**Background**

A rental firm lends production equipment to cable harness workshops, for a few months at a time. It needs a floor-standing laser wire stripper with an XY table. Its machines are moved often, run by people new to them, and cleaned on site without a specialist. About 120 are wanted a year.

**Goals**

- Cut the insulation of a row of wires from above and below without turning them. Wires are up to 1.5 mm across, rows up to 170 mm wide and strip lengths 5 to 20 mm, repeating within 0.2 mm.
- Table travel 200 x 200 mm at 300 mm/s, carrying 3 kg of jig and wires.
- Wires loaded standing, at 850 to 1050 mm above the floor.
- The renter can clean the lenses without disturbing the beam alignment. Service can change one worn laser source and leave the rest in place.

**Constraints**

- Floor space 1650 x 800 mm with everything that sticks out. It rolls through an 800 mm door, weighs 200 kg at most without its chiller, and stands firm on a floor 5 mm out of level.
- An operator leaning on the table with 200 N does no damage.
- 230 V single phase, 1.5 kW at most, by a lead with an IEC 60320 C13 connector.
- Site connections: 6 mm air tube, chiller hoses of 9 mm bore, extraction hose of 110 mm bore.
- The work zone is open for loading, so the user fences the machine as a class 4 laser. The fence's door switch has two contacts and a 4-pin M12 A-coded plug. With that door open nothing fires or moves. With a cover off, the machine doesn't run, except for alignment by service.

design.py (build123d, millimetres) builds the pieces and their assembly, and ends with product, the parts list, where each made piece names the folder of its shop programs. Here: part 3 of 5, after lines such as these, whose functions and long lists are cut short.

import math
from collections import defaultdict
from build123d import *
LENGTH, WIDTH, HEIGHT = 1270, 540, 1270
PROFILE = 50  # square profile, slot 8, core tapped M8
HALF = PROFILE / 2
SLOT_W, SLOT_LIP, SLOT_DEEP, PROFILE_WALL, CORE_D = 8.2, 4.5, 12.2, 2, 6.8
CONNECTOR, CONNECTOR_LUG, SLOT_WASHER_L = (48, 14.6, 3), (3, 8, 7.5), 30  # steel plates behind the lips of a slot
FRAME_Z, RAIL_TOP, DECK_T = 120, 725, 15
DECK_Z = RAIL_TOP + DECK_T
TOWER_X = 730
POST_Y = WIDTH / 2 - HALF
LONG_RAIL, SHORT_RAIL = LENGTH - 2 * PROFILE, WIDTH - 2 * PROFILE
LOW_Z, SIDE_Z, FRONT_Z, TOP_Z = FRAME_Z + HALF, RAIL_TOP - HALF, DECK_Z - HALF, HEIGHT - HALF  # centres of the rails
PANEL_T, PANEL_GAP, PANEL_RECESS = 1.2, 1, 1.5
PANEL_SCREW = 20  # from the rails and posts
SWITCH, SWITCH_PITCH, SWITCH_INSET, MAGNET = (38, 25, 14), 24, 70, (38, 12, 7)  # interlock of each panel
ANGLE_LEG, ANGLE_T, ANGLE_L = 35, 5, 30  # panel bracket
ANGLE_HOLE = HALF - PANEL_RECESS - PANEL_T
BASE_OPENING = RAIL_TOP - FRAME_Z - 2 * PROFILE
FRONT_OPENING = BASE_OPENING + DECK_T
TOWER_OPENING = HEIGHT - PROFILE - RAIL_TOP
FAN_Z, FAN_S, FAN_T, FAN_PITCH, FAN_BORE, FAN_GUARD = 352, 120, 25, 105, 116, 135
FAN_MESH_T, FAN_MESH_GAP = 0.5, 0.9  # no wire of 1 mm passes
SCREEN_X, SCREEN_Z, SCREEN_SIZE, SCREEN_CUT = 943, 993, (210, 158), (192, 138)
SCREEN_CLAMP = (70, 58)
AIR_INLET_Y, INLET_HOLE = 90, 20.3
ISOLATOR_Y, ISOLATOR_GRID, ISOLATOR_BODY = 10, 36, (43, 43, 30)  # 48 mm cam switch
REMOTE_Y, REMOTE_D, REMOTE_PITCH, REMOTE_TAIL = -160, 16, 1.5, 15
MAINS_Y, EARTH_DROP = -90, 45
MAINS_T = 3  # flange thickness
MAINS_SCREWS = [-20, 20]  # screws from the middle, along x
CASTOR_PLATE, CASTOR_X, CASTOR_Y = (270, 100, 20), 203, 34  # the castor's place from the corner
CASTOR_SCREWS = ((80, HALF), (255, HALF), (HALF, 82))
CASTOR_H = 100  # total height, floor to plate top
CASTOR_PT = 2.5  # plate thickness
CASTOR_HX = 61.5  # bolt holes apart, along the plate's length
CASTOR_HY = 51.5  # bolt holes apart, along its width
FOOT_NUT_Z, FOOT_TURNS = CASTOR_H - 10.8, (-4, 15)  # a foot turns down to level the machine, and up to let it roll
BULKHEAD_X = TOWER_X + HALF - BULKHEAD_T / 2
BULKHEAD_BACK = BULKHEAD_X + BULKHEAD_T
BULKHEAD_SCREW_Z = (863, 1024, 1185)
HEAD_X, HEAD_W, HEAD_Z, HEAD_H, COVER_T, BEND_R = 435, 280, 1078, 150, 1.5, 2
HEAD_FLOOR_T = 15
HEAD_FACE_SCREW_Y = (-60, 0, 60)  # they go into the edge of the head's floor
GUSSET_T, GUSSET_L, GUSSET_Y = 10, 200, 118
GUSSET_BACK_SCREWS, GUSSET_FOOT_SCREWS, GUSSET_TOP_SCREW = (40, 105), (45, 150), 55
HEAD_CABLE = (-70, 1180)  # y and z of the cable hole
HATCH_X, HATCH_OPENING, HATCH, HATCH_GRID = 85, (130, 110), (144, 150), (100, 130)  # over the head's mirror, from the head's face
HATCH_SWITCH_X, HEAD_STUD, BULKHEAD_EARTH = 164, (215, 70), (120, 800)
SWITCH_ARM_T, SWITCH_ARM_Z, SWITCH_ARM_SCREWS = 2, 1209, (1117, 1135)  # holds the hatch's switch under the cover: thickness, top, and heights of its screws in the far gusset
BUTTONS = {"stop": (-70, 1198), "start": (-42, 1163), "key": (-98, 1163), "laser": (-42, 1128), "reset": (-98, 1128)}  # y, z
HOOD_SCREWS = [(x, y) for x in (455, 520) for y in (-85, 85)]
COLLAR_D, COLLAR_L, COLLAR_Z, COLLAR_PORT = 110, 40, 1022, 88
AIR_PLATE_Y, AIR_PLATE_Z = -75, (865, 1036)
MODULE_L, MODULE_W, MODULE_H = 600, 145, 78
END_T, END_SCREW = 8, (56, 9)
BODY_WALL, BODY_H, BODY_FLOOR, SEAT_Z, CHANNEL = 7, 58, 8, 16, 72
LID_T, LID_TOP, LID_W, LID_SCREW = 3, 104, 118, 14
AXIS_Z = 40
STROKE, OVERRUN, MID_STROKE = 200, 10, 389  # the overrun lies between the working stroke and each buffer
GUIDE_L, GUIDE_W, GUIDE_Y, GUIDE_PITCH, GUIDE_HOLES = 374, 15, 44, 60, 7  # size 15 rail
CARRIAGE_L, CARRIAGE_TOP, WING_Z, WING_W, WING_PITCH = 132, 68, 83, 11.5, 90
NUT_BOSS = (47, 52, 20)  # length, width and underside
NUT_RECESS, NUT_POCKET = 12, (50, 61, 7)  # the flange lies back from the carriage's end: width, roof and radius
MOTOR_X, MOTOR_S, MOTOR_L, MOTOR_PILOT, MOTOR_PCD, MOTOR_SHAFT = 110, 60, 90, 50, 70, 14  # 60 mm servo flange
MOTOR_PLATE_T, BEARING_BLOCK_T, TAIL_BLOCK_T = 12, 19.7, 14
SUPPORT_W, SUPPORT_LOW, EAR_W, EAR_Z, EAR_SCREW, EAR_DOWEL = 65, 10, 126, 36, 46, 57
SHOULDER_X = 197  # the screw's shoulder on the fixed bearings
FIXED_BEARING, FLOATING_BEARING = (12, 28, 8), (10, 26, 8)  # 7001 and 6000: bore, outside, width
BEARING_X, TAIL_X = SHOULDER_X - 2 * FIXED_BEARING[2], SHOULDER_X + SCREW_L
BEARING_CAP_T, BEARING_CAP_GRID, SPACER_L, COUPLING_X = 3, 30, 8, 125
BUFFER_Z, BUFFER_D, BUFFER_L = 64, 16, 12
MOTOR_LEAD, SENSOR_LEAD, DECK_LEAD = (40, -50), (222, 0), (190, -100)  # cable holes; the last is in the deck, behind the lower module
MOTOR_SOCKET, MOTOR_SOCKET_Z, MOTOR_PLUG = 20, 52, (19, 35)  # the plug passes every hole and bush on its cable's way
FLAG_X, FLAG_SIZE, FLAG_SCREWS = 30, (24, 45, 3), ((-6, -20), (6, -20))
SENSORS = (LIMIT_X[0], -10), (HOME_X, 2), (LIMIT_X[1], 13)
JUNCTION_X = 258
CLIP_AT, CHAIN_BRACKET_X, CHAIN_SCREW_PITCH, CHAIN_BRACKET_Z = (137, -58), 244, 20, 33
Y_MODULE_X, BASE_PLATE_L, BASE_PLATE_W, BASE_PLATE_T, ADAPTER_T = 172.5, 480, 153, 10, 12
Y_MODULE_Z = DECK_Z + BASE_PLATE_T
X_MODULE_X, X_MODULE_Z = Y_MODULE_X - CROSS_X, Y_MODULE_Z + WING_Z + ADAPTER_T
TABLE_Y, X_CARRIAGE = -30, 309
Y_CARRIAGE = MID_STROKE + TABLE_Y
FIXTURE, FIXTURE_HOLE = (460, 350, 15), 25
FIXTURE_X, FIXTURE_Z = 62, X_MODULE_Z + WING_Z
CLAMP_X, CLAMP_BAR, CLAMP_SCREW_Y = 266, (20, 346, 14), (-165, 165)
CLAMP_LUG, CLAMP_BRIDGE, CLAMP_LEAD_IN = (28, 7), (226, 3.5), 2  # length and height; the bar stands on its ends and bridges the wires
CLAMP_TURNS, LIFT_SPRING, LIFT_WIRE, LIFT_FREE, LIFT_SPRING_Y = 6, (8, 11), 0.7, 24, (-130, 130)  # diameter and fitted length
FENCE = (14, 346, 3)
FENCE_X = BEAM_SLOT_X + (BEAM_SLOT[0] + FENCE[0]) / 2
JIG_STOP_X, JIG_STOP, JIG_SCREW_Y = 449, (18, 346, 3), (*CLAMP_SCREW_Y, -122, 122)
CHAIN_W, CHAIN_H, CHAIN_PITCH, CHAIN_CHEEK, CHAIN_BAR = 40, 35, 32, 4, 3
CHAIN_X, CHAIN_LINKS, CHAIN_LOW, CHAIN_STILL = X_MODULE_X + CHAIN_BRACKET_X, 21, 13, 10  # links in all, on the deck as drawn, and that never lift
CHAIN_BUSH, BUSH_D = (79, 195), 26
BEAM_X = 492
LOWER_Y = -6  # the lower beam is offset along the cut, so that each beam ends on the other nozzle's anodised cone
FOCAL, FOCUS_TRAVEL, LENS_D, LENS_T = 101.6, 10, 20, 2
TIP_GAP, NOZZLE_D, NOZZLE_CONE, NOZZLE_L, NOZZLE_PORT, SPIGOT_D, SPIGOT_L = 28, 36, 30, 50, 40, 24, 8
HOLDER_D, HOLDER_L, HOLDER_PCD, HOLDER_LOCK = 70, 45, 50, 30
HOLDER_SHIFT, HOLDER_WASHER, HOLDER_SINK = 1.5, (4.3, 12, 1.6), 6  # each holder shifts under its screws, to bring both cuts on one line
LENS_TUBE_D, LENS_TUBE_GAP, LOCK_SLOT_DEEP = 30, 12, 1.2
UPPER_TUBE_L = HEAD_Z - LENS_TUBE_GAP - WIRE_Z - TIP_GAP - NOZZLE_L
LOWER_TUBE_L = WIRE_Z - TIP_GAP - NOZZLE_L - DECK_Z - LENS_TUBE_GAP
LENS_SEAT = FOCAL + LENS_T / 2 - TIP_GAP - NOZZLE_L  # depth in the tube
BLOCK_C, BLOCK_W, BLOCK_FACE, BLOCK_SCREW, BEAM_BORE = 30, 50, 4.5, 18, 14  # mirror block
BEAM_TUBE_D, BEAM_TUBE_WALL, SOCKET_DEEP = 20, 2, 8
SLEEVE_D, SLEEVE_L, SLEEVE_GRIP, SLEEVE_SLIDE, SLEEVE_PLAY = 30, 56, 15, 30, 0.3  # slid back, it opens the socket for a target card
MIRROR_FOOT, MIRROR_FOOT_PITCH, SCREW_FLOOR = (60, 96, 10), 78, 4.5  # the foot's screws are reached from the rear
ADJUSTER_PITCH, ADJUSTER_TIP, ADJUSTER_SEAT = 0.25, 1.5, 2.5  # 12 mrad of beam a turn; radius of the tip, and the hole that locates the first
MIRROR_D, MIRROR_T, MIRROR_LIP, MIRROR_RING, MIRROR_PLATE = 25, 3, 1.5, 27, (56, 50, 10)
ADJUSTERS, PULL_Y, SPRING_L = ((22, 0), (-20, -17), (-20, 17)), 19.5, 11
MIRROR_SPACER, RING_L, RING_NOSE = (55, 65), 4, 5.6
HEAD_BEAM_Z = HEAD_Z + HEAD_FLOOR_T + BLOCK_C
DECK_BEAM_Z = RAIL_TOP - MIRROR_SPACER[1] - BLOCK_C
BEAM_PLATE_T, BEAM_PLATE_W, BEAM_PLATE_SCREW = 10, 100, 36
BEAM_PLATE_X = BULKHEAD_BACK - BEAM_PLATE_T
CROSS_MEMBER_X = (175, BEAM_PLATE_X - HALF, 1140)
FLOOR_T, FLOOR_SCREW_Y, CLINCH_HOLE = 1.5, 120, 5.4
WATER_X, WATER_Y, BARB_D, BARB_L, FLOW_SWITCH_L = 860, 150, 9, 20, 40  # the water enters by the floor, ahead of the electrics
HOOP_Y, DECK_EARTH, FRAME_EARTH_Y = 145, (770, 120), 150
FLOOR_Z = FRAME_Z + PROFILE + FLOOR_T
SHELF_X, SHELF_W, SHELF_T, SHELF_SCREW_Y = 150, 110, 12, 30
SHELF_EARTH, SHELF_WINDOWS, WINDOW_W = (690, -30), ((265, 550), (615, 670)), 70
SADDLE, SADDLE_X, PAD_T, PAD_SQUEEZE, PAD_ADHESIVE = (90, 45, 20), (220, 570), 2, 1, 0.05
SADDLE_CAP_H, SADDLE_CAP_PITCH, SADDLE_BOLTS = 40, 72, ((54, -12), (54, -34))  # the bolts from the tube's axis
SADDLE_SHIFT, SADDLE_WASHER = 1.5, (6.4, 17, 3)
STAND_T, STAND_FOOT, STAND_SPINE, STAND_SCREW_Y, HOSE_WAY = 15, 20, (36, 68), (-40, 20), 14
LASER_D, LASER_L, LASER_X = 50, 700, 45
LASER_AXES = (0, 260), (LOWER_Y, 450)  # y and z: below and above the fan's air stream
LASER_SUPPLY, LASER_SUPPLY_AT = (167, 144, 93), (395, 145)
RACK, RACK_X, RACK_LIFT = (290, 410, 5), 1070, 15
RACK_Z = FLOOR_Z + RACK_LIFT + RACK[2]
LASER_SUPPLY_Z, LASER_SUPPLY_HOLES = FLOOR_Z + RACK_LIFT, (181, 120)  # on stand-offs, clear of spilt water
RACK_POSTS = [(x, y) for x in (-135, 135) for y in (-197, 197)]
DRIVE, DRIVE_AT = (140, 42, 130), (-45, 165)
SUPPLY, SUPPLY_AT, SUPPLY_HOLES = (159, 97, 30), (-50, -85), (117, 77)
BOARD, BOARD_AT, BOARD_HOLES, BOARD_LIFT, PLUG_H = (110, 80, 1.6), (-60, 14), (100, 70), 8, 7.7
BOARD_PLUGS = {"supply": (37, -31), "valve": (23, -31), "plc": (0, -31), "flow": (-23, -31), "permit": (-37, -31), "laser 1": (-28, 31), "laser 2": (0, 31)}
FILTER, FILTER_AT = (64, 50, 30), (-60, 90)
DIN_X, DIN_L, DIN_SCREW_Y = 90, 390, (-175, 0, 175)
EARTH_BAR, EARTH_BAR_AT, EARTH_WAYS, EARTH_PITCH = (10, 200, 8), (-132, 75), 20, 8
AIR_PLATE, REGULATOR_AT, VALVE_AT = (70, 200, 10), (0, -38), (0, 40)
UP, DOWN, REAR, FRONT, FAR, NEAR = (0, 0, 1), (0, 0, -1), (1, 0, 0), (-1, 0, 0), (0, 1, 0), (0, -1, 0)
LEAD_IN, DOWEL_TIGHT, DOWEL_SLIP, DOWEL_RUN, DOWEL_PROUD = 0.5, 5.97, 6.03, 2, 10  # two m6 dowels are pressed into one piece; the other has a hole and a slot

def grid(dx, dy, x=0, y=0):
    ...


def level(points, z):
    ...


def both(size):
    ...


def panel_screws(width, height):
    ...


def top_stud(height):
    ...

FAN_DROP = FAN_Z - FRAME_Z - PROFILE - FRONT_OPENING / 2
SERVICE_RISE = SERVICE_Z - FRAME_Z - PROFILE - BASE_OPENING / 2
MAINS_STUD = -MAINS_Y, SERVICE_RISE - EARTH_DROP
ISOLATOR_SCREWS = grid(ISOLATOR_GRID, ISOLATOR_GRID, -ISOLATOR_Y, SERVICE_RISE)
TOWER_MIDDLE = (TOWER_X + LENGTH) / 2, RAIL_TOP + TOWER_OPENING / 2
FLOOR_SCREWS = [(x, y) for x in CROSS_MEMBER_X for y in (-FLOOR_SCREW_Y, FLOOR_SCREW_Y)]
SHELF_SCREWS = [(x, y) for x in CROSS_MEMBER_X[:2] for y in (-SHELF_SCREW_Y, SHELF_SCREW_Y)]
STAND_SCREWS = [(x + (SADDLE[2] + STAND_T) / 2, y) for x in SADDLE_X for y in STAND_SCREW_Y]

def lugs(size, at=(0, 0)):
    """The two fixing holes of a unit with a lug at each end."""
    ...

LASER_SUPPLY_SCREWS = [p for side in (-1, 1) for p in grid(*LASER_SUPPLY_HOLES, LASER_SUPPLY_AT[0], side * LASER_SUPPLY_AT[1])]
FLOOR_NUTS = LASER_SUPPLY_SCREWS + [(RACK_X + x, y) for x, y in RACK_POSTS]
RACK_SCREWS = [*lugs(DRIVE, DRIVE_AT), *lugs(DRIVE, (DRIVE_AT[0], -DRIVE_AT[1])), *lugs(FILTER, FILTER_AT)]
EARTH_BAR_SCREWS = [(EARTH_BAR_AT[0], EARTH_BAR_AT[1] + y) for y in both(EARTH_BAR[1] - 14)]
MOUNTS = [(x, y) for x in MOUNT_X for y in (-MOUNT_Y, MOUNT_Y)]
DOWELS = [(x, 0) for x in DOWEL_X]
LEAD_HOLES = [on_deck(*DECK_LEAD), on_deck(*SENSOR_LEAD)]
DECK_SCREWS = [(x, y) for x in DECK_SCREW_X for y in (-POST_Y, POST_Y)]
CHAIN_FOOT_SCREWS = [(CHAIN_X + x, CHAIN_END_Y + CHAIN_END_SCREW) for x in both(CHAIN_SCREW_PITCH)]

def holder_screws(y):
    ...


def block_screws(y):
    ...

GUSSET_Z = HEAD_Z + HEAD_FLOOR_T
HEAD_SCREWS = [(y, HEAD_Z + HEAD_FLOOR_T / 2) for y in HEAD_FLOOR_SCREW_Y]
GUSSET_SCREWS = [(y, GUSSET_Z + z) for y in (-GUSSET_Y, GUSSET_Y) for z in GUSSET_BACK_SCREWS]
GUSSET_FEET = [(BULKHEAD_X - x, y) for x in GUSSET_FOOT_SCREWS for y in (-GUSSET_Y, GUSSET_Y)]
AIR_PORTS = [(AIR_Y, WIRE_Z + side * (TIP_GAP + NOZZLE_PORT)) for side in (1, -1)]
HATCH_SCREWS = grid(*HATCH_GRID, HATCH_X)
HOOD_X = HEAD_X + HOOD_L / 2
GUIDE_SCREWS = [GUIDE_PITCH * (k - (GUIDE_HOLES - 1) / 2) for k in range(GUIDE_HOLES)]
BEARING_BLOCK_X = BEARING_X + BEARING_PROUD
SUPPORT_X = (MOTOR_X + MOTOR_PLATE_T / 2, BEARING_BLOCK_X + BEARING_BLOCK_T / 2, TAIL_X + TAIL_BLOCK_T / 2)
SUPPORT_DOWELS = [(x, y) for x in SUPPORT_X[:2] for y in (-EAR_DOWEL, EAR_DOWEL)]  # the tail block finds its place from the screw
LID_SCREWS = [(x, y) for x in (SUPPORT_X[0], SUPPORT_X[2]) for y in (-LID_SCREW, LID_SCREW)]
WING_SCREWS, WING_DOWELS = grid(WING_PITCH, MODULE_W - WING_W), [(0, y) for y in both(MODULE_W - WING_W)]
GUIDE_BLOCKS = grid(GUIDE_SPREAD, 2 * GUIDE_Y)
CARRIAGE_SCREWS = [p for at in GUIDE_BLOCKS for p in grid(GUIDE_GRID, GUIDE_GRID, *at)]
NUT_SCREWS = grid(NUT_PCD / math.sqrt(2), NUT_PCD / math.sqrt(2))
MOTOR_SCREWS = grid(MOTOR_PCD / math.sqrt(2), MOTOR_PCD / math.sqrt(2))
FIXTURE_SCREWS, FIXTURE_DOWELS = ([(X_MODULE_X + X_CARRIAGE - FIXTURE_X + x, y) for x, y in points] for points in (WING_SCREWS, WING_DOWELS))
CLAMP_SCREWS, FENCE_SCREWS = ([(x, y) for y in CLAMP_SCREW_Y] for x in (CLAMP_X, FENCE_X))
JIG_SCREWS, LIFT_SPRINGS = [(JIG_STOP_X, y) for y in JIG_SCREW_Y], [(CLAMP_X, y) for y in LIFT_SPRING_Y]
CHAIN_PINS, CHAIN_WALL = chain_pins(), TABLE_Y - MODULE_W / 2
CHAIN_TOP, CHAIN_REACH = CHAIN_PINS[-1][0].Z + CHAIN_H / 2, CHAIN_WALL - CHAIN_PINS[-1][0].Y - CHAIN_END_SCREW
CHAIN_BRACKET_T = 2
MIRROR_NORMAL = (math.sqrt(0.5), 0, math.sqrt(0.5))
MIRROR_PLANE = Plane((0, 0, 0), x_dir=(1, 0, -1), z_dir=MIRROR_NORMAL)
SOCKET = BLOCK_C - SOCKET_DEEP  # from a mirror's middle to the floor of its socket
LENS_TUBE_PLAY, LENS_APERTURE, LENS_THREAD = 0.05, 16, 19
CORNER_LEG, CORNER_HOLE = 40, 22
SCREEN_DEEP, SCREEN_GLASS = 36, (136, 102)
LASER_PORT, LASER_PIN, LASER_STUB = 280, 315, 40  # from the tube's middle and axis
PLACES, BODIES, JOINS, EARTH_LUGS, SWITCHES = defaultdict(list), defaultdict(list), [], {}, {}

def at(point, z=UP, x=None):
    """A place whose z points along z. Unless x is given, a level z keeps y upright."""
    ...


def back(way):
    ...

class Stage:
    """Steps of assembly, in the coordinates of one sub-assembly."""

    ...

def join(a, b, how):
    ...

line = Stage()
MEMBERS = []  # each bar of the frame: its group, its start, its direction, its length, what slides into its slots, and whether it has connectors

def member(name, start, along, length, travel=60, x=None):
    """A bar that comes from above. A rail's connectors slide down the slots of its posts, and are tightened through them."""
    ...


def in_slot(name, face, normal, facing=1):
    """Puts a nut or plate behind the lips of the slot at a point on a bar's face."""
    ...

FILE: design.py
def slot_screws(stage, name, points, way, grip):
    """Screws whose heads bear at points, grip above a bar of the frame, each with its nut in the slot."""
    normal = Vector(stage.way(way))
    for point in points:
        in_slot("Slot nut M4" if "M4" in name else "Slot nut", Vector(stage.point(point)) - normal * grip, normal)
    return stage.screws(name, points, way, room=45)


def end_screws(points, way, plate):
    """Through a bar, to bear on a steel plate in its far slot. points lie on the bar's axis."""
    for point in points:
        in_slot(plate, Vector(point) - Vector(way) * HALF, -Vector(way), -1)
    line.many("Cap screw M8x25", [Vector(p) - Vector(way) * (HALF - SLOT_LIP - CONNECTOR[2]) for p in points], way, 80)


def cross_member(x, z, toward):
    member("Cross member", (x, -SHORT_RAIL / 2, z), FAR, SHORT_RAIL)
    for side in (-1, 1):
        corner = Stage(at((x + toward * HALF, side * SHORT_RAIL / 2, z), (0, 0, -side * toward), (toward, 0, 0)))
        corner.put("Corner bracket", Location(), (1, 1, 0))
        slot_screws(corner, "Cap screw M6x16", [(CORNER_HOLE, ANGLE_T, 0)], FAR, ANGLE_T)
        slot_screws(corner, "Cap screw M6x16", [(ANGLE_T, CORNER_HOLE, 0)], REAR, ANGLE_T)
        line.steps += corner.steps


def build_base():
    posts = []
    for y, name, turn in ((-POST_Y, "Near front post", FAR), (POST_Y, "Far front post", FRONT)):
        posts.append(line.put(name, at((HALF, y, FRAME_Z)), UP, DECK_Z))
        if y > 0:
            line.put("Rear post", at((LENGTH - HALF, y, FRAME_Z), UP, turn), UP, DECK_Z)
        member("Lower long rail", (PROFILE, y, LOW_Z), REAR, LONG_RAIL, HEIGHT)
        member("Upper long rail", (PROFILE, y, SIDE_Z), REAR, LONG_RAIL, HEIGHT, UP)
        if y < 0:
            line.put("Rear post", at((LENGTH - HALF, y, FRAME_Z), UP, turn), UP, DECK_Z)
            for x, z in ((HALF, LOW_Z), (HALF, FRONT_Z), (LENGTH - HALF, LOW_Z), (LENGTH - HALF, SIDE_Z)):
                member("Short rail", (x, -SHORT_RAIL / 2, z), FAR, SHORT_RAIL, HEIGHT)
    for post, y in zip(posts, (-POST_Y, POST_Y)):
        join(line.put("Black post cap", at((HALF, y, DECK_Z))), post, "press")
    for x in CROSS_MEMBER_X:
        cross_member(x, LOW_Z, 1 if x < LENGTH - 200 else -1)
    for x, toward in ((0, 1), (LENGTH, -1)):
        for side in (-1, 1):
            hand = -side * toward
            corner = Stage(at((x, side * WIDTH / 2, CASTOR_H), UP, (toward, 0, 0)))
            corner.put("Right castor plate" if hand > 0 else "Left castor plate", Location(), DOWN)
            slot_screws(corner, "Cap screw M6x25", [(a, hand * b, 6.5) for a, b in CASTOR_SCREWS], DOWN, CASTOR_PLATE[2] - 6.5)
            line.steps += corner.steps
            n = len(PLACES["Castor plate"]) + 1
            swivel = corner.point((CASTOR_X, hand * CASTOR_Y, 0))
            parts = (("plate", "frame"), ("fork", f"fork {n}"), ("pedal", f"pedal {n}"), ("wheel", f"wheel {n}"))
            line.step([line.copy(f"Castor {part}", at(swivel), body) for part, body in parts], DOWN, 20)
            line.screws("Cap screw M8x16", level(grid(CASTOR_HX, CASTOR_HY, *swivel[:2]), CASTOR_H - CASTOR_PT), DOWN)
            foot = line.group(f"foot {n}", DOWN, 40, at(corner.point((HALF, hand * HALF, -CASTOR_H))), f"foot {n}")
            foot.step([foot.copy("Foot stud", Location()), foot.copy("Foot base", Location())], UP, 20)
            foot.put("Nut M12", at((0, 0, FOOT_NUT_Z)), UP, 50, f"foot nut {n}")
    floor = line.group("floor", UP, 1200, at((0, 0, FLOOR_Z - FLOOR_T)))
    sheet = floor.put("Floor", Location())
    for nut in floor.many("Clinch nut", level(FLOOR_NUTS, 0), DOWN):
        join(nut, sheet, "press")
    for name, y in (("Water inlet", WATER_Y), ("Water outlet", -WATER_Y)):
        floor.many(name, [(WATER_X, y, 0)], DOWN, 90)
        floor.many("Inlet nut", [(WATER_X, y, FLOOR_T)], UP, 90)
    slot_screws(line, "Button screw M6x12", level(FLOOR_SCREWS, FLOOR_Z), UP, FLOOR_T)


DIN_UNITS = {"Breaker": (-172, 36, 75), "Contactor 1": (-130, 45, 85), "Contactor 2": (-84, 45, 85), "Safety relay": (-48, 23, 110), "PLC": (40, 150, 80),
             "Terminal row": (150, 60, 50)}  # y, width, height


def earth_lug(stage, job, point, way, m=4):
    """A toothed washer that bites into the metal, and a ring terminal. Gives the point where their screw or nut seats."""
    for name, lift in ((f"Toothed washer M{m}", 0), (f"Earth lug M{m}", 0.5)):
        stage.put(name, at(Vector(point) + Vector(way) * lift, way), way, 20)
    top = Vector(point) + Vector(way) * 1.5
    EARTH_LUGS[job] = Vector(stage.point(top)), Vector(stage.way(way)), m
    return top


def build_electrics():
    posts = [(RACK_X + x, y, FLOOR_Z) for x, y in RACK_POSTS]
    line.many("Standoff M4", posts, UP)
    rack = line.group("electrical plate", UP, 1200, at((RACK_X, 0, RACK_Z)))
    rack.put("Electrical plate", at((0, 0, -RACK[2])))
    rack.put("Power supply", at((*SUPPLY_AT, 0)))
    rack.screws("Button screw M3x8", level(grid(*SUPPLY_HOLES, *SUPPLY_AT), -RACK[2]), DOWN)
    rack.many("Standoff M3", level(grid(*BOARD_HOLES, *BOARD_AT), 0), UP)
    rack.put("Interface board", at((*BOARD_AT, BOARD_LIFT)))
    rack.screws("Button screw M3x6", level(grid(*BOARD_HOLES, *BOARD_AT), BOARD_LIFT + BOARD[2]))
    rack.put("Mains filter", at((*FILTER_AT, 0)))
    rack.many("Servo drive", [(DRIVE_AT[0], side * DRIVE_AT[1], 0) for side in (-1, 1)], UP)
    rack.screws("Button screw M4x8", level(RACK_SCREWS, 2))
    rack.put("Earth bar", at((*EARTH_BAR_AT, 0)))
    rack.screws("Button screw M4x12", level(EARTH_BAR_SCREWS, EARTH_BAR[2]))
    rail = rack.put("DIN rail", at((DIN_X, 0, 0)))
    rack.screws("Button screw M4x6", [(DIN_X, y, 1) for y in DIN_SCREW_Y])
    for name, (y, _, _) in DIN_UNITS.items():
        join(rack.put(name.rstrip(" 12"), at((DIN_X, y, 0))), rail, "snap")
    line.screws("Button screw M4x12", [(x, y, RACK_Z) for x, y, _ in posts])
    slot_screws(line, "Button screw M6x12", [earth_lug(line, "frame", (LENGTH - PROFILE, FRAME_EARTH_Y, SIDE_Z), FRONT, 6)], FRONT, 1.5)
    line.many("Standoff M4", level(LASER_SUPPLY_SCREWS, FLOOR_Z), UP)
    line.many("Laser supply", [(LASER_SUPPLY_AT[0], side * LASER_SUPPLY_AT[1], LASER_SUPPLY_Z) for side in (-1, 1)], UP)
    seats = level(LASER_SUPPLY_SCREWS, LASER_SUPPLY_Z + 2)
    earthed = {seats[3]: "near supply", seats[6]: "far supply"}
    line.screws("Button screw M4x10", [earth_lug(line, earthed[p], p, UP) if p in earthed else p for p in seats])


ADJUSTER_SINK = ADJUSTER_TIP - math.sqrt(ADJUSTER_TIP ** 2 - (ADJUSTER_SEAT / 2 - 2 + ADJUSTER_TIP) ** 2)


def mirror_unit(point, z, x, way):
    """A turning mirror, set by three adjusters against two springs."""
    unit = line.group(f"mirror {len(PLACES['Mirror']) + 1}", way, 30, at(point, z, x))
    unit.put("Mirror block", Location())
    top = MIRROR_PLATE[2] - MIRROR_LIP
    cell = unit.group(f"mirror cell {len(PLACES['Mirror']) + 1}", MIRROR_NORMAL, 20, MIRROR_PLANE.location)
    cell.put("Mirror plate", at((0, 0, -MIRROR_LIP)))
    cell.put("Mirror", Location())
    cell.put("Mirror ring", at((0, 0, MIRROR_T)))
    cell.many("Adjuster nut", level(ADJUSTERS, top), UP)
    cell.many("Adjuster", level(ADJUSTERS[:1], 20 - BLOCK_FACE - ADJUSTER_SINK) + level(ADJUSTERS[1:], 20 - BLOCK_FACE), UP, 30)
    springs = Stage(cell.base)  # their screws aren't drawn tight: thread locker holds them, which no join names
    springs.many("Mirror spring", [(0, y, top) for y in (-PULL_Y, PULL_Y)], UP)
    springs.screws("Cap screw M4x30", [(0, y, top + SPRING_L) for y in (-PULL_Y, PULL_Y)])
    unit.steps += springs.steps
    return unit


def riser_mirror(y, z, x, spaced):
    """A mirror on its foot, behind the beam plate or the bulkhead. Those of the tower's beam stand out on a spacer."""
    unit, under = mirror_unit((RISER_X[spaced], y, z), REAR, x, UP), -BLOCK_C - MIRROR_SPACER[1] * spaced
    line.leaves((0, 0, SOCKET_DEEP + 4), (140, 0, 0))
    if spaced:
        unit.put("Mirror spacer", at((0, 0, under)), DOWN)
    unit.put("Mirror foot", at((0, 0, under - MIRROR_FOOT[2])), DOWN)
    unit.screws("Cap screw M5x80" if spaced else "Cap screw M5x16", [(0, a, under - SCREW_FLOOR) for a in (-BLOCK_SCREW, BLOCK_SCREW)], DOWN)
    line.screws("Cap screw M6x20", [unit.point((0, a, under)) for a in both(MIRROR_FOOT_PITCH)], REAR)


def beam_cover(tube, start, mirror, way, screw_side=NEAR):
    """A beam tube from start, along way, and the sleeve that joins it to the next mirror."""
    socket = Vector(mirror) - Vector(way) * SOCKET
    line.put(tube, at(start, way), way)
    line.put("Beam sleeve", at(socket, back(way), screw_side), way)
    line.many("Sleeve screw", [socket - Vector(way) * (SLEEVE_L - SLEEVE_GRIP / 2) + Vector(screw_side) * (BEAM_TUBE_D / 2 + 10)], screw_side)


def water_barb(side):
    """The tip of the barb inside the cabinet: the inlet on the far side, the outlet, with the flow switch, on the near one."""
    return WATER_X, side * WATER_Y, FLOOR_Z - FLOOR_T + 14 + (FLOW_SWITCH_L if side < 0 else 2) + BARB_L


RISER_X = [BULKHEAD_BACK + MIRROR_FOOT[2] + spacer + BLOCK_C for spacer in (0, MIRROR_SPACER[1])]

def build_lasers():
    cross_member(CROSS_MEMBER_X[1], SIDE_Z, -1)
    for side in (-1, 1):
        hanger = (CROSS_MEMBER_X[1], side * HOOP_Y, SIDE_Z - HALF)
        line.put("Cable hoop", at(hanger, DOWN, (-side, 0, 0)), DOWN)
        slot_screws(line, "Button screw M6x12", [(*hanger[:2], hanger[2] - 2)], DOWN, 2)
    line.put("Laser shelf", at((0, 0, FLOOR_Z)))
    slot_screws(line, "Cap screw M6x25", level(SHELF_SCREWS, FLOOR_Z + SHELF_T), UP, SHELF_T + FLOOR_T)
    line.put("Beam plate", at((BEAM_PLATE_X, 0, FLOOR_Z), REAR), REAR)
    slot_screws(line, "Cap screw M6x20", [(BULKHEAD_BACK, y, SIDE_Z) for y in (-BEAM_PLATE_SCREW, BEAM_PLATE_SCREW)], REAR, BEAM_PLATE_T)
    line.screws("Cap screw M5x20", [(BULKHEAD_BACK, y, FLOOR_Z + SHELF_T / 2) for y in both(BEAM_PLATE_W - 12)], REAR)
    line.screws("Button screw M4x10", [earth_lug(line, "shelf", (*SHELF_EARTH, FLOOR_Z + SHELF_T), UP)])
    riser_mirror(*LASER_AXES[0], DOWN, True)
    riser_mirror(*LASER_AXES[1], DOWN, False)
    beam_cover("Base beam tube", (RISER_X[0], LOWER_Y, LASER_AXES[1][1] + SOCKET), (RISER_X[0], LOWER_Y, DECK_BEAM_Z), UP)
    riser_mirror(LOWER_Y, DECK_BEAM_Z, UP, False)
    beam_cover("Level beam tube", (BULKHEAD_BACK, LOWER_Y, DECK_BEAM_Z), (BEAM_X, LOWER_Y, DECK_BEAM_Z), FRONT)
    t, middle = SADDLE[2], LASER_X + LASER_L / 2
    line.step([line.copy("Tube stand", at((x + t / 2, 0, FLOOR_Z + SHELF_T), REAR)) for x in SADDLE_X], UP, 40)
    line.screws("Cap screw M6x30", level(STAND_SCREWS, FLOOR_Z + SHELF_T + STAND_FOOT))
    for y, z in LASER_AXES:
        stations = [at((x - t / 2, y, z), REAR) for x in SADDLE_X]
        bolts = [Vector(x - t / 2, y + a, z + b) for x in SADDLE_X for a, b in SADDLE_BOLTS]
        line.step([line.copy("Tube saddle", place) for place in stations], FRONT, 20)
        line.many("Large washer M6", bolts, FRONT)
        line.screws("Cap screw M6x35", [p + Vector(FRONT) * SADDLE_WASHER[2] for p in bolts], FRONT)
        laser = line.group(f"laser {len(PLACES['Laser tube']) + 1}", UP, 60)
        tube = laser.put("Laser tube", at((middle, y, z), REAR))
        pads = [laser.copy("Tube pad", place) for place in stations]
        laser.steps.append({"put": pads, "in_place": "wound"})
        for pad in pads:
            join(pad, tube, "glue")  # one turn of self-adhesive foam cushions the glass
        for boot in laser.many("Electrode boot", [(middle + x, y, z) for x in (-LASER_PIN, LASER_PIN)], NEAR, 25):
            join(boot, tube, "press")
        for side, way in ((-1, DOWN), (1, UP)):  # each clip squeezes its hose on a barb
            join(laser.put("Hose clip", at((middle + side * LASER_PORT, y, z + side * (LASER_STUB - 9)), way), way), tube, "clamp")
        line.step([line.copy("Saddle cap", place) for place in stations], UP, 40)
        line.screws("Cap screw M5x50", [(x, y + a, z + SADDLE_CAP_H) for x in SADDLE_X for a in both(SADDLE_CAP_PITCH)])
    for side, barb in ((1, "Water inlet-1"), (-1, "Water outlet-1")):
        join(line.put("Hose clip", at(Vector(water_barb(side)) - Vector(0, 0, 9))), barb, "clamp")


def build_tower():
    deck = line.group("deck", UP, 600)
    plate = deck.put("Deck", at((0, 0, RAIL_TOP)))
    for bush in deck.many("Cable bush", level([CHAIN_BUSH, LEAD_HOLES[0]], DECK_Z), UP, 25) + deck.many("Cable bush", [(*LEAD_HOLES[1], RAIL_TOP)], DOWN, 25):
        join(bush, plate, "snap")
    deck.screws("Button screw M4x8", [earth_lug(deck, "deck", (*DECK_EARTH, RAIL_TOP), DOWN)], DOWN)
    slot_screws(line, "Cap screw M6x20", level(DECK_SCREWS, DECK_Z - 6.5), UP, DECK_T - 6.5)
    line.put("Mirror spacer", at((BEAM_X, LOWER_Y, RAIL_TOP), DOWN))
    line.leaves((-80, 0, 0), (0, 0, -120), (0, -WIDTH, 0))
    mirror_unit((BEAM_X, LOWER_Y, DECK_BEAM_Z), DOWN, FRONT, FRONT)
    line.screws("Cap screw M5x80", level(block_screws(LOWER_Y), RAIL_TOP + SCREW_FLOOR))
    x, rear = TOWER_X + HALF, LENGTH - HALF
    for y, name in ((-POST_Y, "Near tower post"), (POST_Y, "Far tower post")):
        member(name, (x, y, RAIL_TOP), UP, HEIGHT - RAIL_TOP)
        end_screws([(x, y, SIDE_Z)], DOWN, "Frame connector")
        member("Short rail", (x + HALF, y, TOP_Z), REAR, SHORT_RAIL)
    line.put("Bulkhead", at((BULKHEAD_X, 0, DECK_Z), REAR), FRONT)
    for end in (x, rear):
        member("Short rail", (end, -SHORT_RAIL / 2, TOP_Z), FAR, SHORT_RAIL)
    for side in (-1, 1):
        end_screws([(x, side * POST_Y, z) for z in BULKHEAD_SCREW_Z], (0, side, 0), "Slot washer")
    caps = line.many("Grey post cap", [(end, y, HEIGHT) for end in (x, rear) for y in (-POST_Y, POST_Y)], UP)
    for cap, post in zip(caps, ("Near tower post-1", "Far tower post-1", "Rear post-1", "Rear post-2")):
        join(cap, post, "press")
    join(line.put("Cable bush", at((BULKHEAD_BACK, *HEAD_CABLE), REAR), REAR), "Bulkhead-1", "snap")
    air = line.group("air plate", REAR, 30, at((BULKHEAD_BACK, AIR_PLATE_Y, sum(AIR_PLATE_Z) / 2), REAR))
    air.put("Air plate", Location())
    air.put("Air regulator", at((*REGULATOR_AT, AIR_PLATE[2])))
    air.put("Air valve", at((*VALVE_AT, AIR_PLATE[2])))
    air.screws("Button screw M4x8", level(lugs((40,), REGULATOR_AT) + lugs((44,), VALVE_AT), AIR_PLATE[2] + 2))
    line.screws("Cap screw M6x25", [(BULKHEAD_X, AIR_PLATE_Y, z) for z in AIR_PLATE_Z], FRONT)
    line.many("Air fitting", [(BULKHEAD_X, *p) for p in AIR_PORTS], FRONT)
    line.many("Air fitting", [(BULKHEAD_BACK, *p) for p in AIR_PORTS], REAR)
    line.screws("Button screw M4x8", [earth_lug(line, "bulkhead", (BULKHEAD_BACK, *BULKHEAD_EARTH), REAR)], REAR)
    beam_cover("Tower beam tube", (RISER_X[1], 0, LASER_AXES[0][1] + SOCKET), (RISER_X[1], 0, HEAD_BEAM_Z), UP)
    riser_mirror(0, HEAD_BEAM_Z, UP, True)


def lens_holder(y, base, way):
    line.put("Lens holder", at((BEAM_X, y, base), way, (way[2], 0, 0)), way)
    floor = base + way[2] * (HOLDER_L - HOLDER_SINK)
    line.many("Large washer M4", level(holder_screws(y), floor), way)
    line.screws("Cap screw M4x50", level(holder_screws(y), floor + way[2] * HOLDER_WASHER[2]), way)


def lens_unit(body, tube, length, y, base, way):
    """The lens tube with its nozzle, which points along way. It leaves its holder through the notch in the fixture plate, and then rearward."""
    unit = line.group(body, way, 40, at((BEAM_X, y, base), way, (way[2], 0, 0)) * at((0, 0, LENS_TUBE_GAP + length), DOWN, FRONT), body)
    line.leaves((0, 0, way[2] * (HOLDER_L - LENS_TUBE_GAP + 3)), (120, 0, 0))
    unit.put(tube, Location())
    unit.put("Lens", at((0, 0, LENS_SEAT - LENS_T)), DOWN)
    unit.put("Lens ring", at((0, 0, LENS_SEAT - LENS_T), DOWN), DOWN)
    rearward = (-way[2], 0, 0)
    unit.put("Nozzle", at((0, 0, -NOZZLE_L), UP, rearward), DOWN)
    unit.many("Air fitting", [(rearward[0] * (NOZZLE_D / 2 - 1.5), 0, NOZZLE_PORT - NOZZLE_L)], rearward)
    line.many("Focus lock", [(BEAM_X, y + (LENS_TUBE_D - LENS_TUBE_PLAY) / 2 - LOCK_SLOT_DEEP + 25, base + way[2] * HOLDER_LOCK)], FAR, 35)


def fit_switch(stage, job, place):
    """An interlock switch. Notes where its two leads leave."""
    stage.put("Panel switch", place, tuple(place.z_axis.direction), 20)
    SWITCHES[job] = Stage(stage.base * place)


def earth_stud(stage, sheet, job, point, t, name="Earth stud"):
    join(sheet, stage.put(name, at((*point, 0)), DOWN), "press")
    stage.many("Nut M4", [earth_lug(stage, job, (*point, t), UP)], UP)


def build_head():
    head = line.group("head floor", FRONT, 30)
    head.put("Head floor", at((0, 0, HEAD_Z)))
    head.step([head.copy("Head gusset", at((BULKHEAD_X, y + GUSSET_T / 2, GUSSET_Z), NEAR)) for y in (-GUSSET_Y, GUSSET_Y)], UP, 20)
    head.screws("Cap screw M5x20", level(GUSSET_FEET, HEAD_Z + 5.5), DOWN)
    arm_x, wall = HEAD_X + HATCH_SWITCH_X, GUSSET_Y - GUSSET_T / 2
    switch_screws = [(arm_x, y) for y in both(SWITCH_PITCH)]
    head.put("Switch arm", at((arm_x, wall, SWITCH_ARM_Z), DOWN, NEAR), NEAR)
    head.screws("Button screw M4x8", [(arm_x, wall - SWITCH_ARM_T, z) for z in SWITCH_ARM_SCREWS], NEAR)
    fit_switch(head, "hatch", at((arm_x, 0, SWITCH_ARM_Z), UP, NEAR))
    head.screws("Button screw M4x20", level(switch_screws, SWITCH_ARM_Z + SWITCH[2]))
    head.many("Nut M4", level(switch_screws, SWITCH_ARM_Z - SWITCH_ARM_T), DOWN)
    line.screws("Cap screw M6x30", [(BULKHEAD_BACK, *p) for p in HEAD_SCREWS], REAR)
    line.screws("Cap screw M5x25", [(BULKHEAD_BACK, *p) for p in GUSSET_SCREWS], REAR)
    beam_cover("Level beam tube", (BULKHEAD_BACK, 0, HEAD_BEAM_Z), (BEAM_X, 0, HEAD_BEAM_Z), FRONT, UP)
    mirror_unit((BEAM_X, 0, HEAD_BEAM_Z), UP, FRONT, FRONT)
    line.screws("Cap screw M5x20", level(block_screws(0), HEAD_Z + 5.5), DOWN)
    hood = line.group("hood", DOWN, 30)
    join(hood.put("Hood", at((HOOD_X, 0, HEAD_Z), DOWN)), hood.put("Fume collar", at((BEAM_X, HEAD_W / 2, COLLAR_Z), FAR), FAR), "weld")  # TIG
    line.screws("Button screw M4x10", level(HOOD_SCREWS, HEAD_Z - COVER_T), DOWN, room=60)
    lens_holder(0, HEAD_Z, DOWN)
    lens_holder(LOWER_Y, DECK_Z, UP)
    cover = line.group("head cover", FRONT, 330)
    top = Stage(at((HEAD_X, 0, HEAD_Z + HEAD_H), DOWN))
    sheet = top.put("Head cover", Location())
    for nut in top.many("Clinch nut", level(HATCH_SCREWS, COVER_T), UP):
        join(nut, sheet, "press")
    earth_stud(top, sheet, "head cover", HEAD_STUD, COVER_T, "Head earth stud")
    cover.steps += top.steps
    kinds = {"stop": ("Stop button", "Stop head", 8), "key": ("Selector", "Selector knob", 4), "start": ("Start button", "Start cap", 8),
             "laser": ("Start button", "Start cap", 8), "reset": ("Reset button", "Reset cap", 3)}
    for job, (body, cap, collar) in kinds.items():
        cover.step([cover.copy(body, at((HEAD_X, *BUTTONS[job]), FRONT)), cover.copy(cap, at((HEAD_X - collar, *BUTTONS[job]), FRONT))], FRONT, 40)
    cover.many("Button nut", [(HEAD_X + COVER_T, *p) for p in BUTTONS.values()], REAR, 40)
    line.screws("Button screw M4x8", [(HEAD_X, y, HEAD_Z + HEAD_FLOOR_T / 2) for y in HEAD_FACE_SCREW_Y], FRONT)
    line.screws("Button screw M4x8", [(BULKHEAD_X - GUSSET_TOP_SCREW, y, HEAD_Z + HEAD_H) for y in (-GUSSET_Y, GUSSET_Y)])
    hatch = line.group("hatch", UP, 30, at((HEAD_X + HATCH_X, 0, HEAD_Z + HEAD_H)))
    magnet = at((HATCH_SWITCH_X - HATCH_X - SWITCH[1] / 2 - 3, 0, -MAGNET[1] / 2), FRONT)
    join(hatch.put("Head hatch", Location()), hatch.put("Switch magnet", magnet, DOWN), "glue")  # self-adhesive
    line.screws("Button screw M4x8", level(grid(*HATCH_GRID, HEAD_X + HATCH_X), HEAD_Z + HEAD_H + COVER_T))


def build_module(axis, base, fixed, moving, carriage, mounts, mount_screw, dowel, lead):
    """One linear module. Its body belongs to fixed, and its carriage, drawn at carriage, to moving. The motor's plug points along lead."""
    # Every screw of the modules and the table goes in with thread locker, which no join names
    module, spindle = Stage(base, fixed), f"{axis} screw"

    def along(x, z=0):
        return at((x, 0, z), REAR)

    body = module.put("Module body", Location())
    for pin in module.many(f"Dowel 6x{dowel}", level(DOWELS, BODY_FLOOR - dowel), UP, 40):
        join(pin, body, "press")
    module.screws(mount_screw, level(mounts, BODY_FLOOR))
    for pin in module.many("Dowel 6x20", level(SUPPORT_DOWELS, SEAT_Z + DOWEL_PROUD - 20), UP, 60):
        join(pin, body, "press")
    module.many("Proximity sensor", level(SENSORS, BODY_FLOOR), UP)
    module.put("Sensor junction", at((JUNCTION_X, 0, BODY_FLOOR)))
    module.screws("Cap screw M3x8", level([*SENSORS, (JUNCTION_X, 0)], BODY_FLOOR + 3))
    module.many("Guide rail", [(MID_STROKE, y, SEAT_Z) for y in (-GUIDE_Y, GUIDE_Y)], UP)
    module.screws("Cap screw M4x20", [(MID_STROKE + x, y, SEAT_Z + 9.7) for x in GUIDE_SCREWS for y in (-GUIDE_Y, GUIDE_Y)])
    for x, y in GUIDE_BLOCKS:
        module.put("Guide block", at((carriage + x, y, SEAT_Z)), REAR, MODULE_L - carriage + 80, moving)

    train = module.group(f"{axis} drive train", UP, 80)
    flange_x = carriage + CARRIAGE_L / 2 - NUT_RECESS
    screw = train.copy("Ball screw", along(SHOULDER_X, AXIS_Z), spindle)
    train.step([screw, train.copy("Ball nut", along(flange_x, AXIS_Z), moving)], UP, 20)
    slide = train.put("Carriage", at((carriage, 0, 0)), FRONT, 350, moving)
    for pin in train.many("Dowel 6x20", [(carriage + x, y, WING_Z + DOWEL_PROUD - 20) for x, y in WING_DOWELS], UP, 20, moving):
        join(pin, slide, "press")
    train.screws("Cap screw M5x20", [(flange_x + 10, y, AXIS_Z + z) for y, z in NUT_SCREWS], REAR, moving)
    flag_z = NUT_BOSS[2] - FLAG_SIZE[2]
    train.put("Sensor flag", at((carriage + FLAG_X, 0, flag_z)), DOWN, 20, moving)
    train.screws("Button screw M3x8", [(carriage + FLAG_X + x, y, flag_z) for x, y in FLAG_SCREWS], DOWN, moving)
    train.put("Bearing block", along(BEARING_BLOCK_X), FRONT, 70)
    train.many("Buffer", [(BEARING_BLOCK_X + BEARING_BLOCK_T, 0, BUFFER_Z)], REAR, 12)
    for x in (SHOULDER_X - FIXED_BEARING[2], BEARING_X):
        train.step([train.copy("Fixed bearing inner", along(x, AXIS_Z), spindle), train.copy("Fixed bearing outer", along(x, AXIS_Z))], FRONT, 60)
    train.put("Bearing cap", along(BEARING_X - BEARING_CAP_T, AXIS_Z), FRONT, 50)
    train.screws("Cap screw M4x12", [(BEARING_X - BEARING_CAP_T, *p) for p in grid(BEARING_CAP_GRID, BEARING_CAP_GRID, 0, AXIS_Z)], FRONT)
    train.put("Bearing spacer", along(BEARING_X - SPACER_L, AXIS_Z), FRONT, 50, spindle)
    train.put("Bearing nut", along(BEARING_X - SPACER_L - 8, AXIS_Z), FRONT, 40, spindle)
    coupling = train.put("Coupling", along(COUPLING_X, AXIS_Z), FRONT, 30, spindle)
    train.step([train.copy("Floating bearing inner", along(TAIL_X, AXIS_Z), spindle), train.copy("Floating bearing outer", along(TAIL_X, AXIS_Z))], REAR, 20)
    join(train.put("Circlip", along(TAIL_X + FLOATING_BEARING[2], AXIS_Z), REAR, 10, spindle), screw, "snap")
    train.put("Tail block", along(TAIL_X), REAR, 20)
    train.many("Buffer", [(TAIL_X, 0, BUFFER_Z)], FRONT, 12)
    motor = train.group(f"{axis} motor", FRONT, 30)
    motor.put("Motor plate", along(MOTOR_X))
    rotor = motor.copy("Servo rotor", along(MOTOR_X - 60, AXIS_Z), spindle)
    motor_plug = motor.copy("Servo plug", at(Vector(*MOTOR_LEAD, MOTOR_SOCKET_Z) + Vector(lead) * MOTOR_SOCKET / 2, lead))
    motor.step([motor.copy("Servo motor", along(MOTOR_X, AXIS_Z)), rotor, motor_plug], FRONT, 40)
    motor.screws("Cap screw M5x16", [(MOTOR_X - 7, y, AXIS_Z + z) for y, z in MOTOR_SCREWS], FRONT)
    JOINS.extend([[coupling, screw, "clamp"], [coupling, rotor, "clamp"]])

    module.screws("Cap screw M4x20", [(carriage + x, y, CARRIAGE_TOP - 8) for x, y in CARRIAGE_SCREWS], UP, moving)
    module.screws("Cap screw M6x30", [(x, y, EAR_Z) for x in SUPPORT_X for y in (-EAR_SCREW, EAR_SCREW)])
    for x, way in ((END_T, FRONT), (MODULE_L - END_T, REAR)):
        module.put("End plate", at((x, 0, 0), way), way, 20)
        module.screws("Cap screw M4x12", [(x + way[0] * (END_T - 4), y, END_SCREW[1]) for y in (-END_SCREW[0], END_SCREW[0])], way)
    module.put("Module cover", at((0, 0, MODULE_H - LID_T)), UP, 20)
    module.screws("Button screw M4x8", level(LID_SCREWS, MODULE_H))
    line.steps += module.steps
    return module


CHAIN_EARTH = (CHAIN_X - CHAIN_SCREW_PITCH / 2, CHAIN_WALL - CHAIN_BRACKET_T, X_MODULE_Z + CHAIN_BRACKET_Z)
Y_MODULE, X_MODULE = at((Y_MODULE_X, -MID_STROKE, Y_MODULE_Z), UP, FAR), at((X_MODULE_X, TABLE_Y, X_MODULE_Z))


def link_body(k):
    """The body of the link after pin k."""
    return "frame" if k < CHAIN_STILL else f"link {k + 1}" if k < CHAIN_LINKS - 1 else "saddle"


def build_table():
    line.put("Base plate", Y_MODULE * at((0, 0, -BASE_PLATE_T)))
    build_module("y", Y_MODULE, "frame", "saddle", Y_CARRIAGE, MOUNTS, "Cap screw M6x30", 30, REAR)
    line.body = "saddle"
    line.put("Adapter plate", at((Y_MODULE_X, TABLE_Y, X_MODULE_Z - ADAPTER_T)))
    line.screws("Cap screw M5x16", [(Y_MODULE_X + y, TABLE_Y + x, X_MODULE_Z - 5.5) for x, y in WING_SCREWS])
    x_module = build_module("x", X_MODULE, "saddle", "table", X_CARRIAGE, MOUNTS[2:6], "Cap screw M6x20", 20, DOWN)
    clip = x_module.point((*CLIP_AT, 0))
    line.put("Cable clip", at(clip, DOWN), DOWN)
    line.screws("Button screw M4x10", [(*clip[:2], X_MODULE_Z - 1.5)], DOWN)
    line.put("Chain bracket", at((CHAIN_X, CHAIN_WALL, CHAIN_TOP + CHAIN_BRACKET_T), DOWN, NEAR))
    line.screws("Button screw M4x8", [(CHAIN_X + CHAIN_SCREW_PITCH / 2, *CHAIN_EARTH[1:])], NEAR)
    line.screws("Button screw M4x10", [earth_lug(line, "x module", CHAIN_EARTH, NEAR)], NEAR)
    links = [at(pin, FRONT, way) for pin, way, _ in CHAIN_PINS]
    chain = line.group("drag chain", NEAR, 500)
    chain.put("Chain fixed end", links[0] * Location((-CHAIN_PITCH, 0, 0)), body="frame")
    for link in (*[chain.copy("Chain link", place, link_body(k)) for k, place in enumerate(links[:-1])], chain.copy("Chain moving end", links[-1])):
        chain.steps.append({"put": [link], "in_place": "opened"})  # the cheeks of one link spring open over the pins of the next
    line.screws("Button screw M4x12", level(CHAIN_FOOT_SCREWS, DECK_Z + CHAIN_CHEEK), UP, "frame")
    line.screws("Button screw M4x6", [(CHAIN_X + x, CHAIN_WALL - CHAIN_REACH, CHAIN_TOP + CHAIN_BRACKET_T) for x in both(CHAIN_SCREW_PITCH)])
    line.body = "frame"


def build_fixture():
    table, top = line.group("fixture", FRONT, 500, at((FIXTURE_X, TABLE_Y, FIXTURE_Z)), "table"), FIXTURE[2]
    line.leaves((0, 0, DOWEL_PROUD + 2), (-500, 0, 0))
    table.put("Fixture plate", Location())
    table.put("End fence", at((FENCE_X, 0, top)))
    table.many("Jig screw", level(FENCE_SCREWS, top + FENCE[2]), UP)
    table.many("Lift spring", level(LIFT_SPRINGS, top - LIFT_SPRING[1]), UP)
    clamp = table.group("clamp", UP, 20, at((CLAMP_X, 0, top)), "clamp")
    join(clamp.put("Clamp bar", Location()), clamp.put("Grip strip", at((0, 0, CLAMP_BRIDGE[1]), DOWN), DOWN), "glue")  # self-adhesive
    for n, point in enumerate(level(CLAMP_SCREWS, top + CLAMP_LUG[1]), 1):
        table.put("Clamp screw", at(point), UP, 30, f"clamp screw {n}")
    line.screws("Cap screw M5x20", [table.point(p) for p in level(FIXTURE_SCREWS, top - 5.5)], UP, "table")
    lens_unit("upper lens", "Upper lens tube", UPPER_TUBE_L, 0, HEAD_Z, DOWN)
    lens_unit("lower lens", "Lower lens tube", LOWER_TUBE_L, LOWER_Y, DECK_Z, UP)
    line.put("Jig stop", at(table.point((JIG_STOP_X, 0, top))), REAR, 40, "table")
    line.many("Jig screw", [table.point(p) for p in level(JIG_SCREWS, top + JIG_STOP[2])], UP, 13, "table")


def build_panels():
    side_y, low = WIDTH / 2 - PANEL_RECESS, FRAME_Z + PROFILE
    x, z = TOWER_MIDDLE
    openings = {"front": ("Front panel", at((PANEL_RECESS, 0, low + FRONT_OPENING / 2), REAR), SHORT_RAIL, FRONT_OPENING),
                "rear": ("Rear panel", at((LENGTH - PANEL_RECESS, 0, low + BASE_OPENING / 2), FRONT), SHORT_RAIL, BASE_OPENING),
                "near": ("Long panel", at((LENGTH / 2, -side_y, low + BASE_OPENING / 2), FAR), LONG_RAIL, BASE_OPENING),
                "far": ("Long panel", at((LENGTH / 2, side_y, low + BASE_OPENING / 2), NEAR), LONG_RAIL, BASE_OPENING),
                "near tower": ("Screen panel", at((x, -side_y, z), FAR), SHORT_RAIL, TOWER_OPENING),
                "far tower": ("Tower panel", at((x, side_y, z), NEAR), SHORT_RAIL, TOWER_OPENING),
                "rear tower": ("Tower panel", at((LENGTH - PANEL_RECESS, 0, z), FRONT), SHORT_RAIL, TOWER_OPENING),
                "roof": ("Roof panel", at((x, 0, HEIGHT - PANEL_RECESS), DOWN), SHORT_RAIL, SHORT_RAIL)}
    for job, (_, place, width, height) in openings.items():
        stage = Stage(place)
        for side in (-1, 1):
            inward, corners = (0, -side, 0), both(width - 2 * PANEL_SCREW)
            stage.step([stage.copy("Panel bracket", at((a, side * height / 2, PANEL_T), (side, 0, 0), UP)) for a in corners], DOWN, 50)
            slot_screws(stage, "Cap screw M6x16", [(a, side * (height / 2 - ANGLE_T), PANEL_T + ANGLE_HOLE) for a in corners], inward, ANGLE_T)
        inset, slot = width / 2 - SWITCH_INSET, PANEL_T + ANGLE_HOLE
        fit_switch(stage, job, at((inset, height / 2, slot), NEAR, REAR))
        slot_screws(stage, "Button screw M4x25", [(inset + a, height / 2 - SWITCH[2], slot) for a in both(SWITCH_PITCH)], NEAR, SWITCH[2])
        line.steps += stage.steps
    for job, (name, place, width, height) in openings.items():
        fitted, stud = line.group(f"{job} panel", Stage(place).way(DOWN), 80, place), MAINS_STUD if job == "rear" else top_stud(height)
        sheet = fitted.put(name, Location())
        earth_stud(fitted, sheet, job, stud, PANEL_T)
        join(sheet, fitted.put("Switch magnet", at((width / 2 - SWITCH_INSET, height / 2 - PANEL_GAP - SWITCH[2] / 2, PANEL_T))), "glue")  # self-adhesive
        if name in FITTINGS:
            FITTINGS[name](fitted)
        stage = Stage(place)
        stage.screws("Button screw M5x10", level(panel_screws(width, height), 0), DOWN)
        line.steps += stage.steps


def fit_fan(sheet):
    place, corners = at((0, FAN_DROP, PANEL_T + FAN_MESH_T)), grid(FAN_PITCH, FAN_PITCH, 0, FAN_DROP)
    sheet.put("Fan mesh", at((0, FAN_DROP, PANEL_T)))  # on a masked seat, so that the panel earths it
    sheet.step([sheet.copy("Fan frame", place), sheet.copy("Fan rotor", place)], UP, 20)
    sheet.put("Fan guard", at((0, FAN_DROP, 0), DOWN), DOWN)
    sheet.screws("Black screw M4x40", level(corners, -8), DOWN)
    sheet.many("Lock nut M4", level(corners, PANEL_T + FAN_MESH_T + FAN_T), UP)


def fit_services(sheet):
    sheet.many("Air inlet", [(-AIR_INLET_Y, SERVICE_RISE, 0)], DOWN, 40)
    sheet.many("Inlet nut", [(-AIR_INLET_Y, SERVICE_RISE, PANEL_T)], UP, 40)
    sheet.many("Interlock socket", [(-REMOTE_Y, SERVICE_RISE, 0)], DOWN, 40)
    sheet.many("Socket nut", [(-REMOTE_Y, SERVICE_RISE, PANEL_T)], UP, 40)
    sheet.many("Isolator", [(-ISOLATOR_Y, SERVICE_RISE, PANEL_T)], UP)
    sheet.many("Isolator front", [(-ISOLATOR_Y, SERVICE_RISE, 0)], DOWN)
    sheet.screws("Button screw M4x16", level(ISOLATOR_SCREWS, -5), DOWN)
    ears = [(x - MAINS_Y, SERVICE_RISE) for x in MAINS_SCREWS]
    sheet.put("Mains inlet", at((-MAINS_Y, SERVICE_RISE, 0), DOWN, FRONT), DOWN)
    sheet.screws("Sunk screw M3x10", level(ears, -MAINS_T - 0.16), DOWN)
    sheet.many("Nut M3", level(ears, PANEL_T), UP)


def fit_screen(sheet):
    screen = Stage(sheet.base * at((TOWER_MIDDLE[0] - SCREEN_X, SCREEN_Z - TOWER_MIDDLE[1], 0), DOWN, FRONT))
    keys = [screen.copy("Screen key", at((SCREEN_GLASS[0] / 2 + 14, 18 * k - 45, 6.5))) for k in range(6)]
    screen.step([screen.copy("Screen case", Location()), screen.copy("Screen face", at((0, 0, 5))), screen.copy("Screen glass", at((0, 0, 5))), *keys], UP, 50)
    corners = grid(2 * SCREEN_CLAMP[0], 2 * SCREEN_CLAMP[1])
    screen.step([screen.copy("Screen clamp", at((x, y, -SCREEN_DEEP), DOWN, FRONT if y > 0 else REAR)) for x, y in corners], DOWN, 50)
    screen.screws("Cap screw M4x12", level(corners, -SCREEN_DEEP - 3), DOWN)
    sheet.steps += screen.steps


FITTINGS = {"Front panel": fit_fan, "Rear panel": fit_services, "Screen panel": fit_screen}


def load_slot_nuts():
    for group, start, along, length, nuts, connectors in MEMBERS:
        for run, name, place in sorted(nuts, key=lambda nut: nut[0]):
            group.put(name, place, tuple(along), round(length - run) + 30)
        for end, out in ((start, -along), (start + along * length, along)) if connectors else ():
            group.put("Frame connector", at(end + out * SLOT_LIP, tuple(out), UP), tuple(out), 20)
            group.screws("Button screw M8x25", [end + out * (SLOT_LIP + CONNECTOR[2])], tuple(out))


def build_machine():
    for build in (build_base, build_electrics, build_lasers, build_tower, build_table, build_head, build_fixture, build_panels, load_slot_nuts):
        build()


def copies(name, piece):
    return [place * piece for place in PLACES[name]]



def cable(d, colour, *corners):
    """Straight runs from corner to corner, joined by bends of over three diameters. A body's name holds for the corners after it, and an axis is passed as it points."""
    body, path, guides = "frame", [], {}
    for corner in corners:
        if isinstance(corner, str):
            body = corner
        elif isinstance(corner, Axis):
            guides[len(path)] = corner.direction
            path.append((body, corner.position))
        else:
            path.append((body, Vector(corner)))
    ways = [(b - a).normalized() for (_, a), (_, b) in zip(path, path[1:])]
    through = [(*path[0], ways[0])]
    for k, ((body, corner), enter, leave) in enumerate(zip(path[1:], ways, ways[1:]), 1):
        half, radius = math.radians(enter.get_angle(leave)) / 2, 3.2 * d
        if half < 0.01 or k in guides:
            through.append((body, corner, guides.get(k, enter)))
            continue
        lead, apex = radius * math.tan(half), corner + (leave - enter).normalized() * radius * (1 / math.cos(half) - 1)
        through += [(body, corner - enter * lead, enter), (body, apex, (enter + leave).normalized()), (body, corner + leave * lead, leave)]
    through.append((*path[-1], ways[-1]))
    return {"d": d, "finish": f"{colour} rubber", "through": [[body, [round(v, 2) for v in p], [round(v, 4) for v in way]] for body, p, way in through]}


def over(terminal, rise):
    """Down to a terminal from that height above the electrical plate."""
    return (*terminal[:2], RACK_Z + rise), terminal

def jumper(d, colour, a, b, rise, bow=0):
    """From terminal to terminal. A bow takes it rearward round the leads in between."""
    detour = [(a[0] + bow, a[1] + share * (b[1] - a[1]), RACK_Z + rise) for share in ((0.5,) if abs(b[1] - a[1]) < 100 else (0.15, 0.85)) if bow]
    return cable(d, colour, *over(a, rise)[::-1], *detour, *over(b, rise))


def din(name, side, y=0, row=0):
    middle, _, high = DIN_UNITS[name]
    return RACK_X + DIN_X + side * (34 + 6 * row), middle + y, RACK_Z + high - 18


def ledge(size, x, y, z=RACK_Z):
    return x + size[0] / 2 - 6, y, z + size[2] - 10


def plug(name):
    return RACK_X + BOARD_AT[0] + BOARD_PLUGS[name][0], BOARD_AT[1] + BOARD_PLUGS[name][1], RACK_Z + BOARD_LIFT + BOARD[2] + PLUG_H


def drive_socket(side, x):
    return RACK_X + DRIVE_AT[0] + x, side * DRIVE_AT[1], RACK_Z + DRIVE[2]


def supply_terminal(y):
    return RACK_X + SUPPLY_AT[0] + SUPPLY[0] / 2 - 8, SUPPLY_AT[1] + y, RACK_Z + SUPPLY[2] - 12


def along_floor(d, colour, side, y, end, rise):
    """From a laser supply down to the floor, rearward along it, and over to the electrical plate."""
    start, z = ledge(LASER_SUPPLY, LASER_SUPPLY_AT[0], side * y, LASER_SUPPLY_Z), FLOOR_Z + d / 2
    turns = [(start[0], start[2] + 30), (start[0] + 60, start[2] + 30), (start[0] + 60, z), (RACK_X - 170, z), (RACK_X - 170, RACK_Z + rise)]
    return cable(d, colour, start, *[(x, side * y, height) for x, height in turns], *over(end, rise))


PANEL_X, EARTH = LENGTH - PANEL_RECESS, "#58a020"


def earth_way(k):
    return RACK_X + EARTH_BAR_AT[0], EARTH_BAR_AT[1] + EARTH_PITCH * (k - (EARTH_WAYS - 1) / 2), RACK_Z + EARTH_BAR[2]


def lug_tail(job, side=-1):
    """Where a lead leaves its ring terminal, and a point 30 further on."""
    top, way, m = EARTH_LUGS[job]
    start = top + Vector(REAR if abs(way.Z) == 1 else UP) * side * (m + 1.5)
    return start, start + way * 30


def head_run(dy, dz, drop, rise):
    """Through the bulkhead's bush, and down the tower at x = drop."""
    y, z = HEAD_CABLE[0] + dy, HEAD_CABLE[1] + dz
    return (690, y, z), (drop, y, z), (drop, y, RACK_Z + rise)
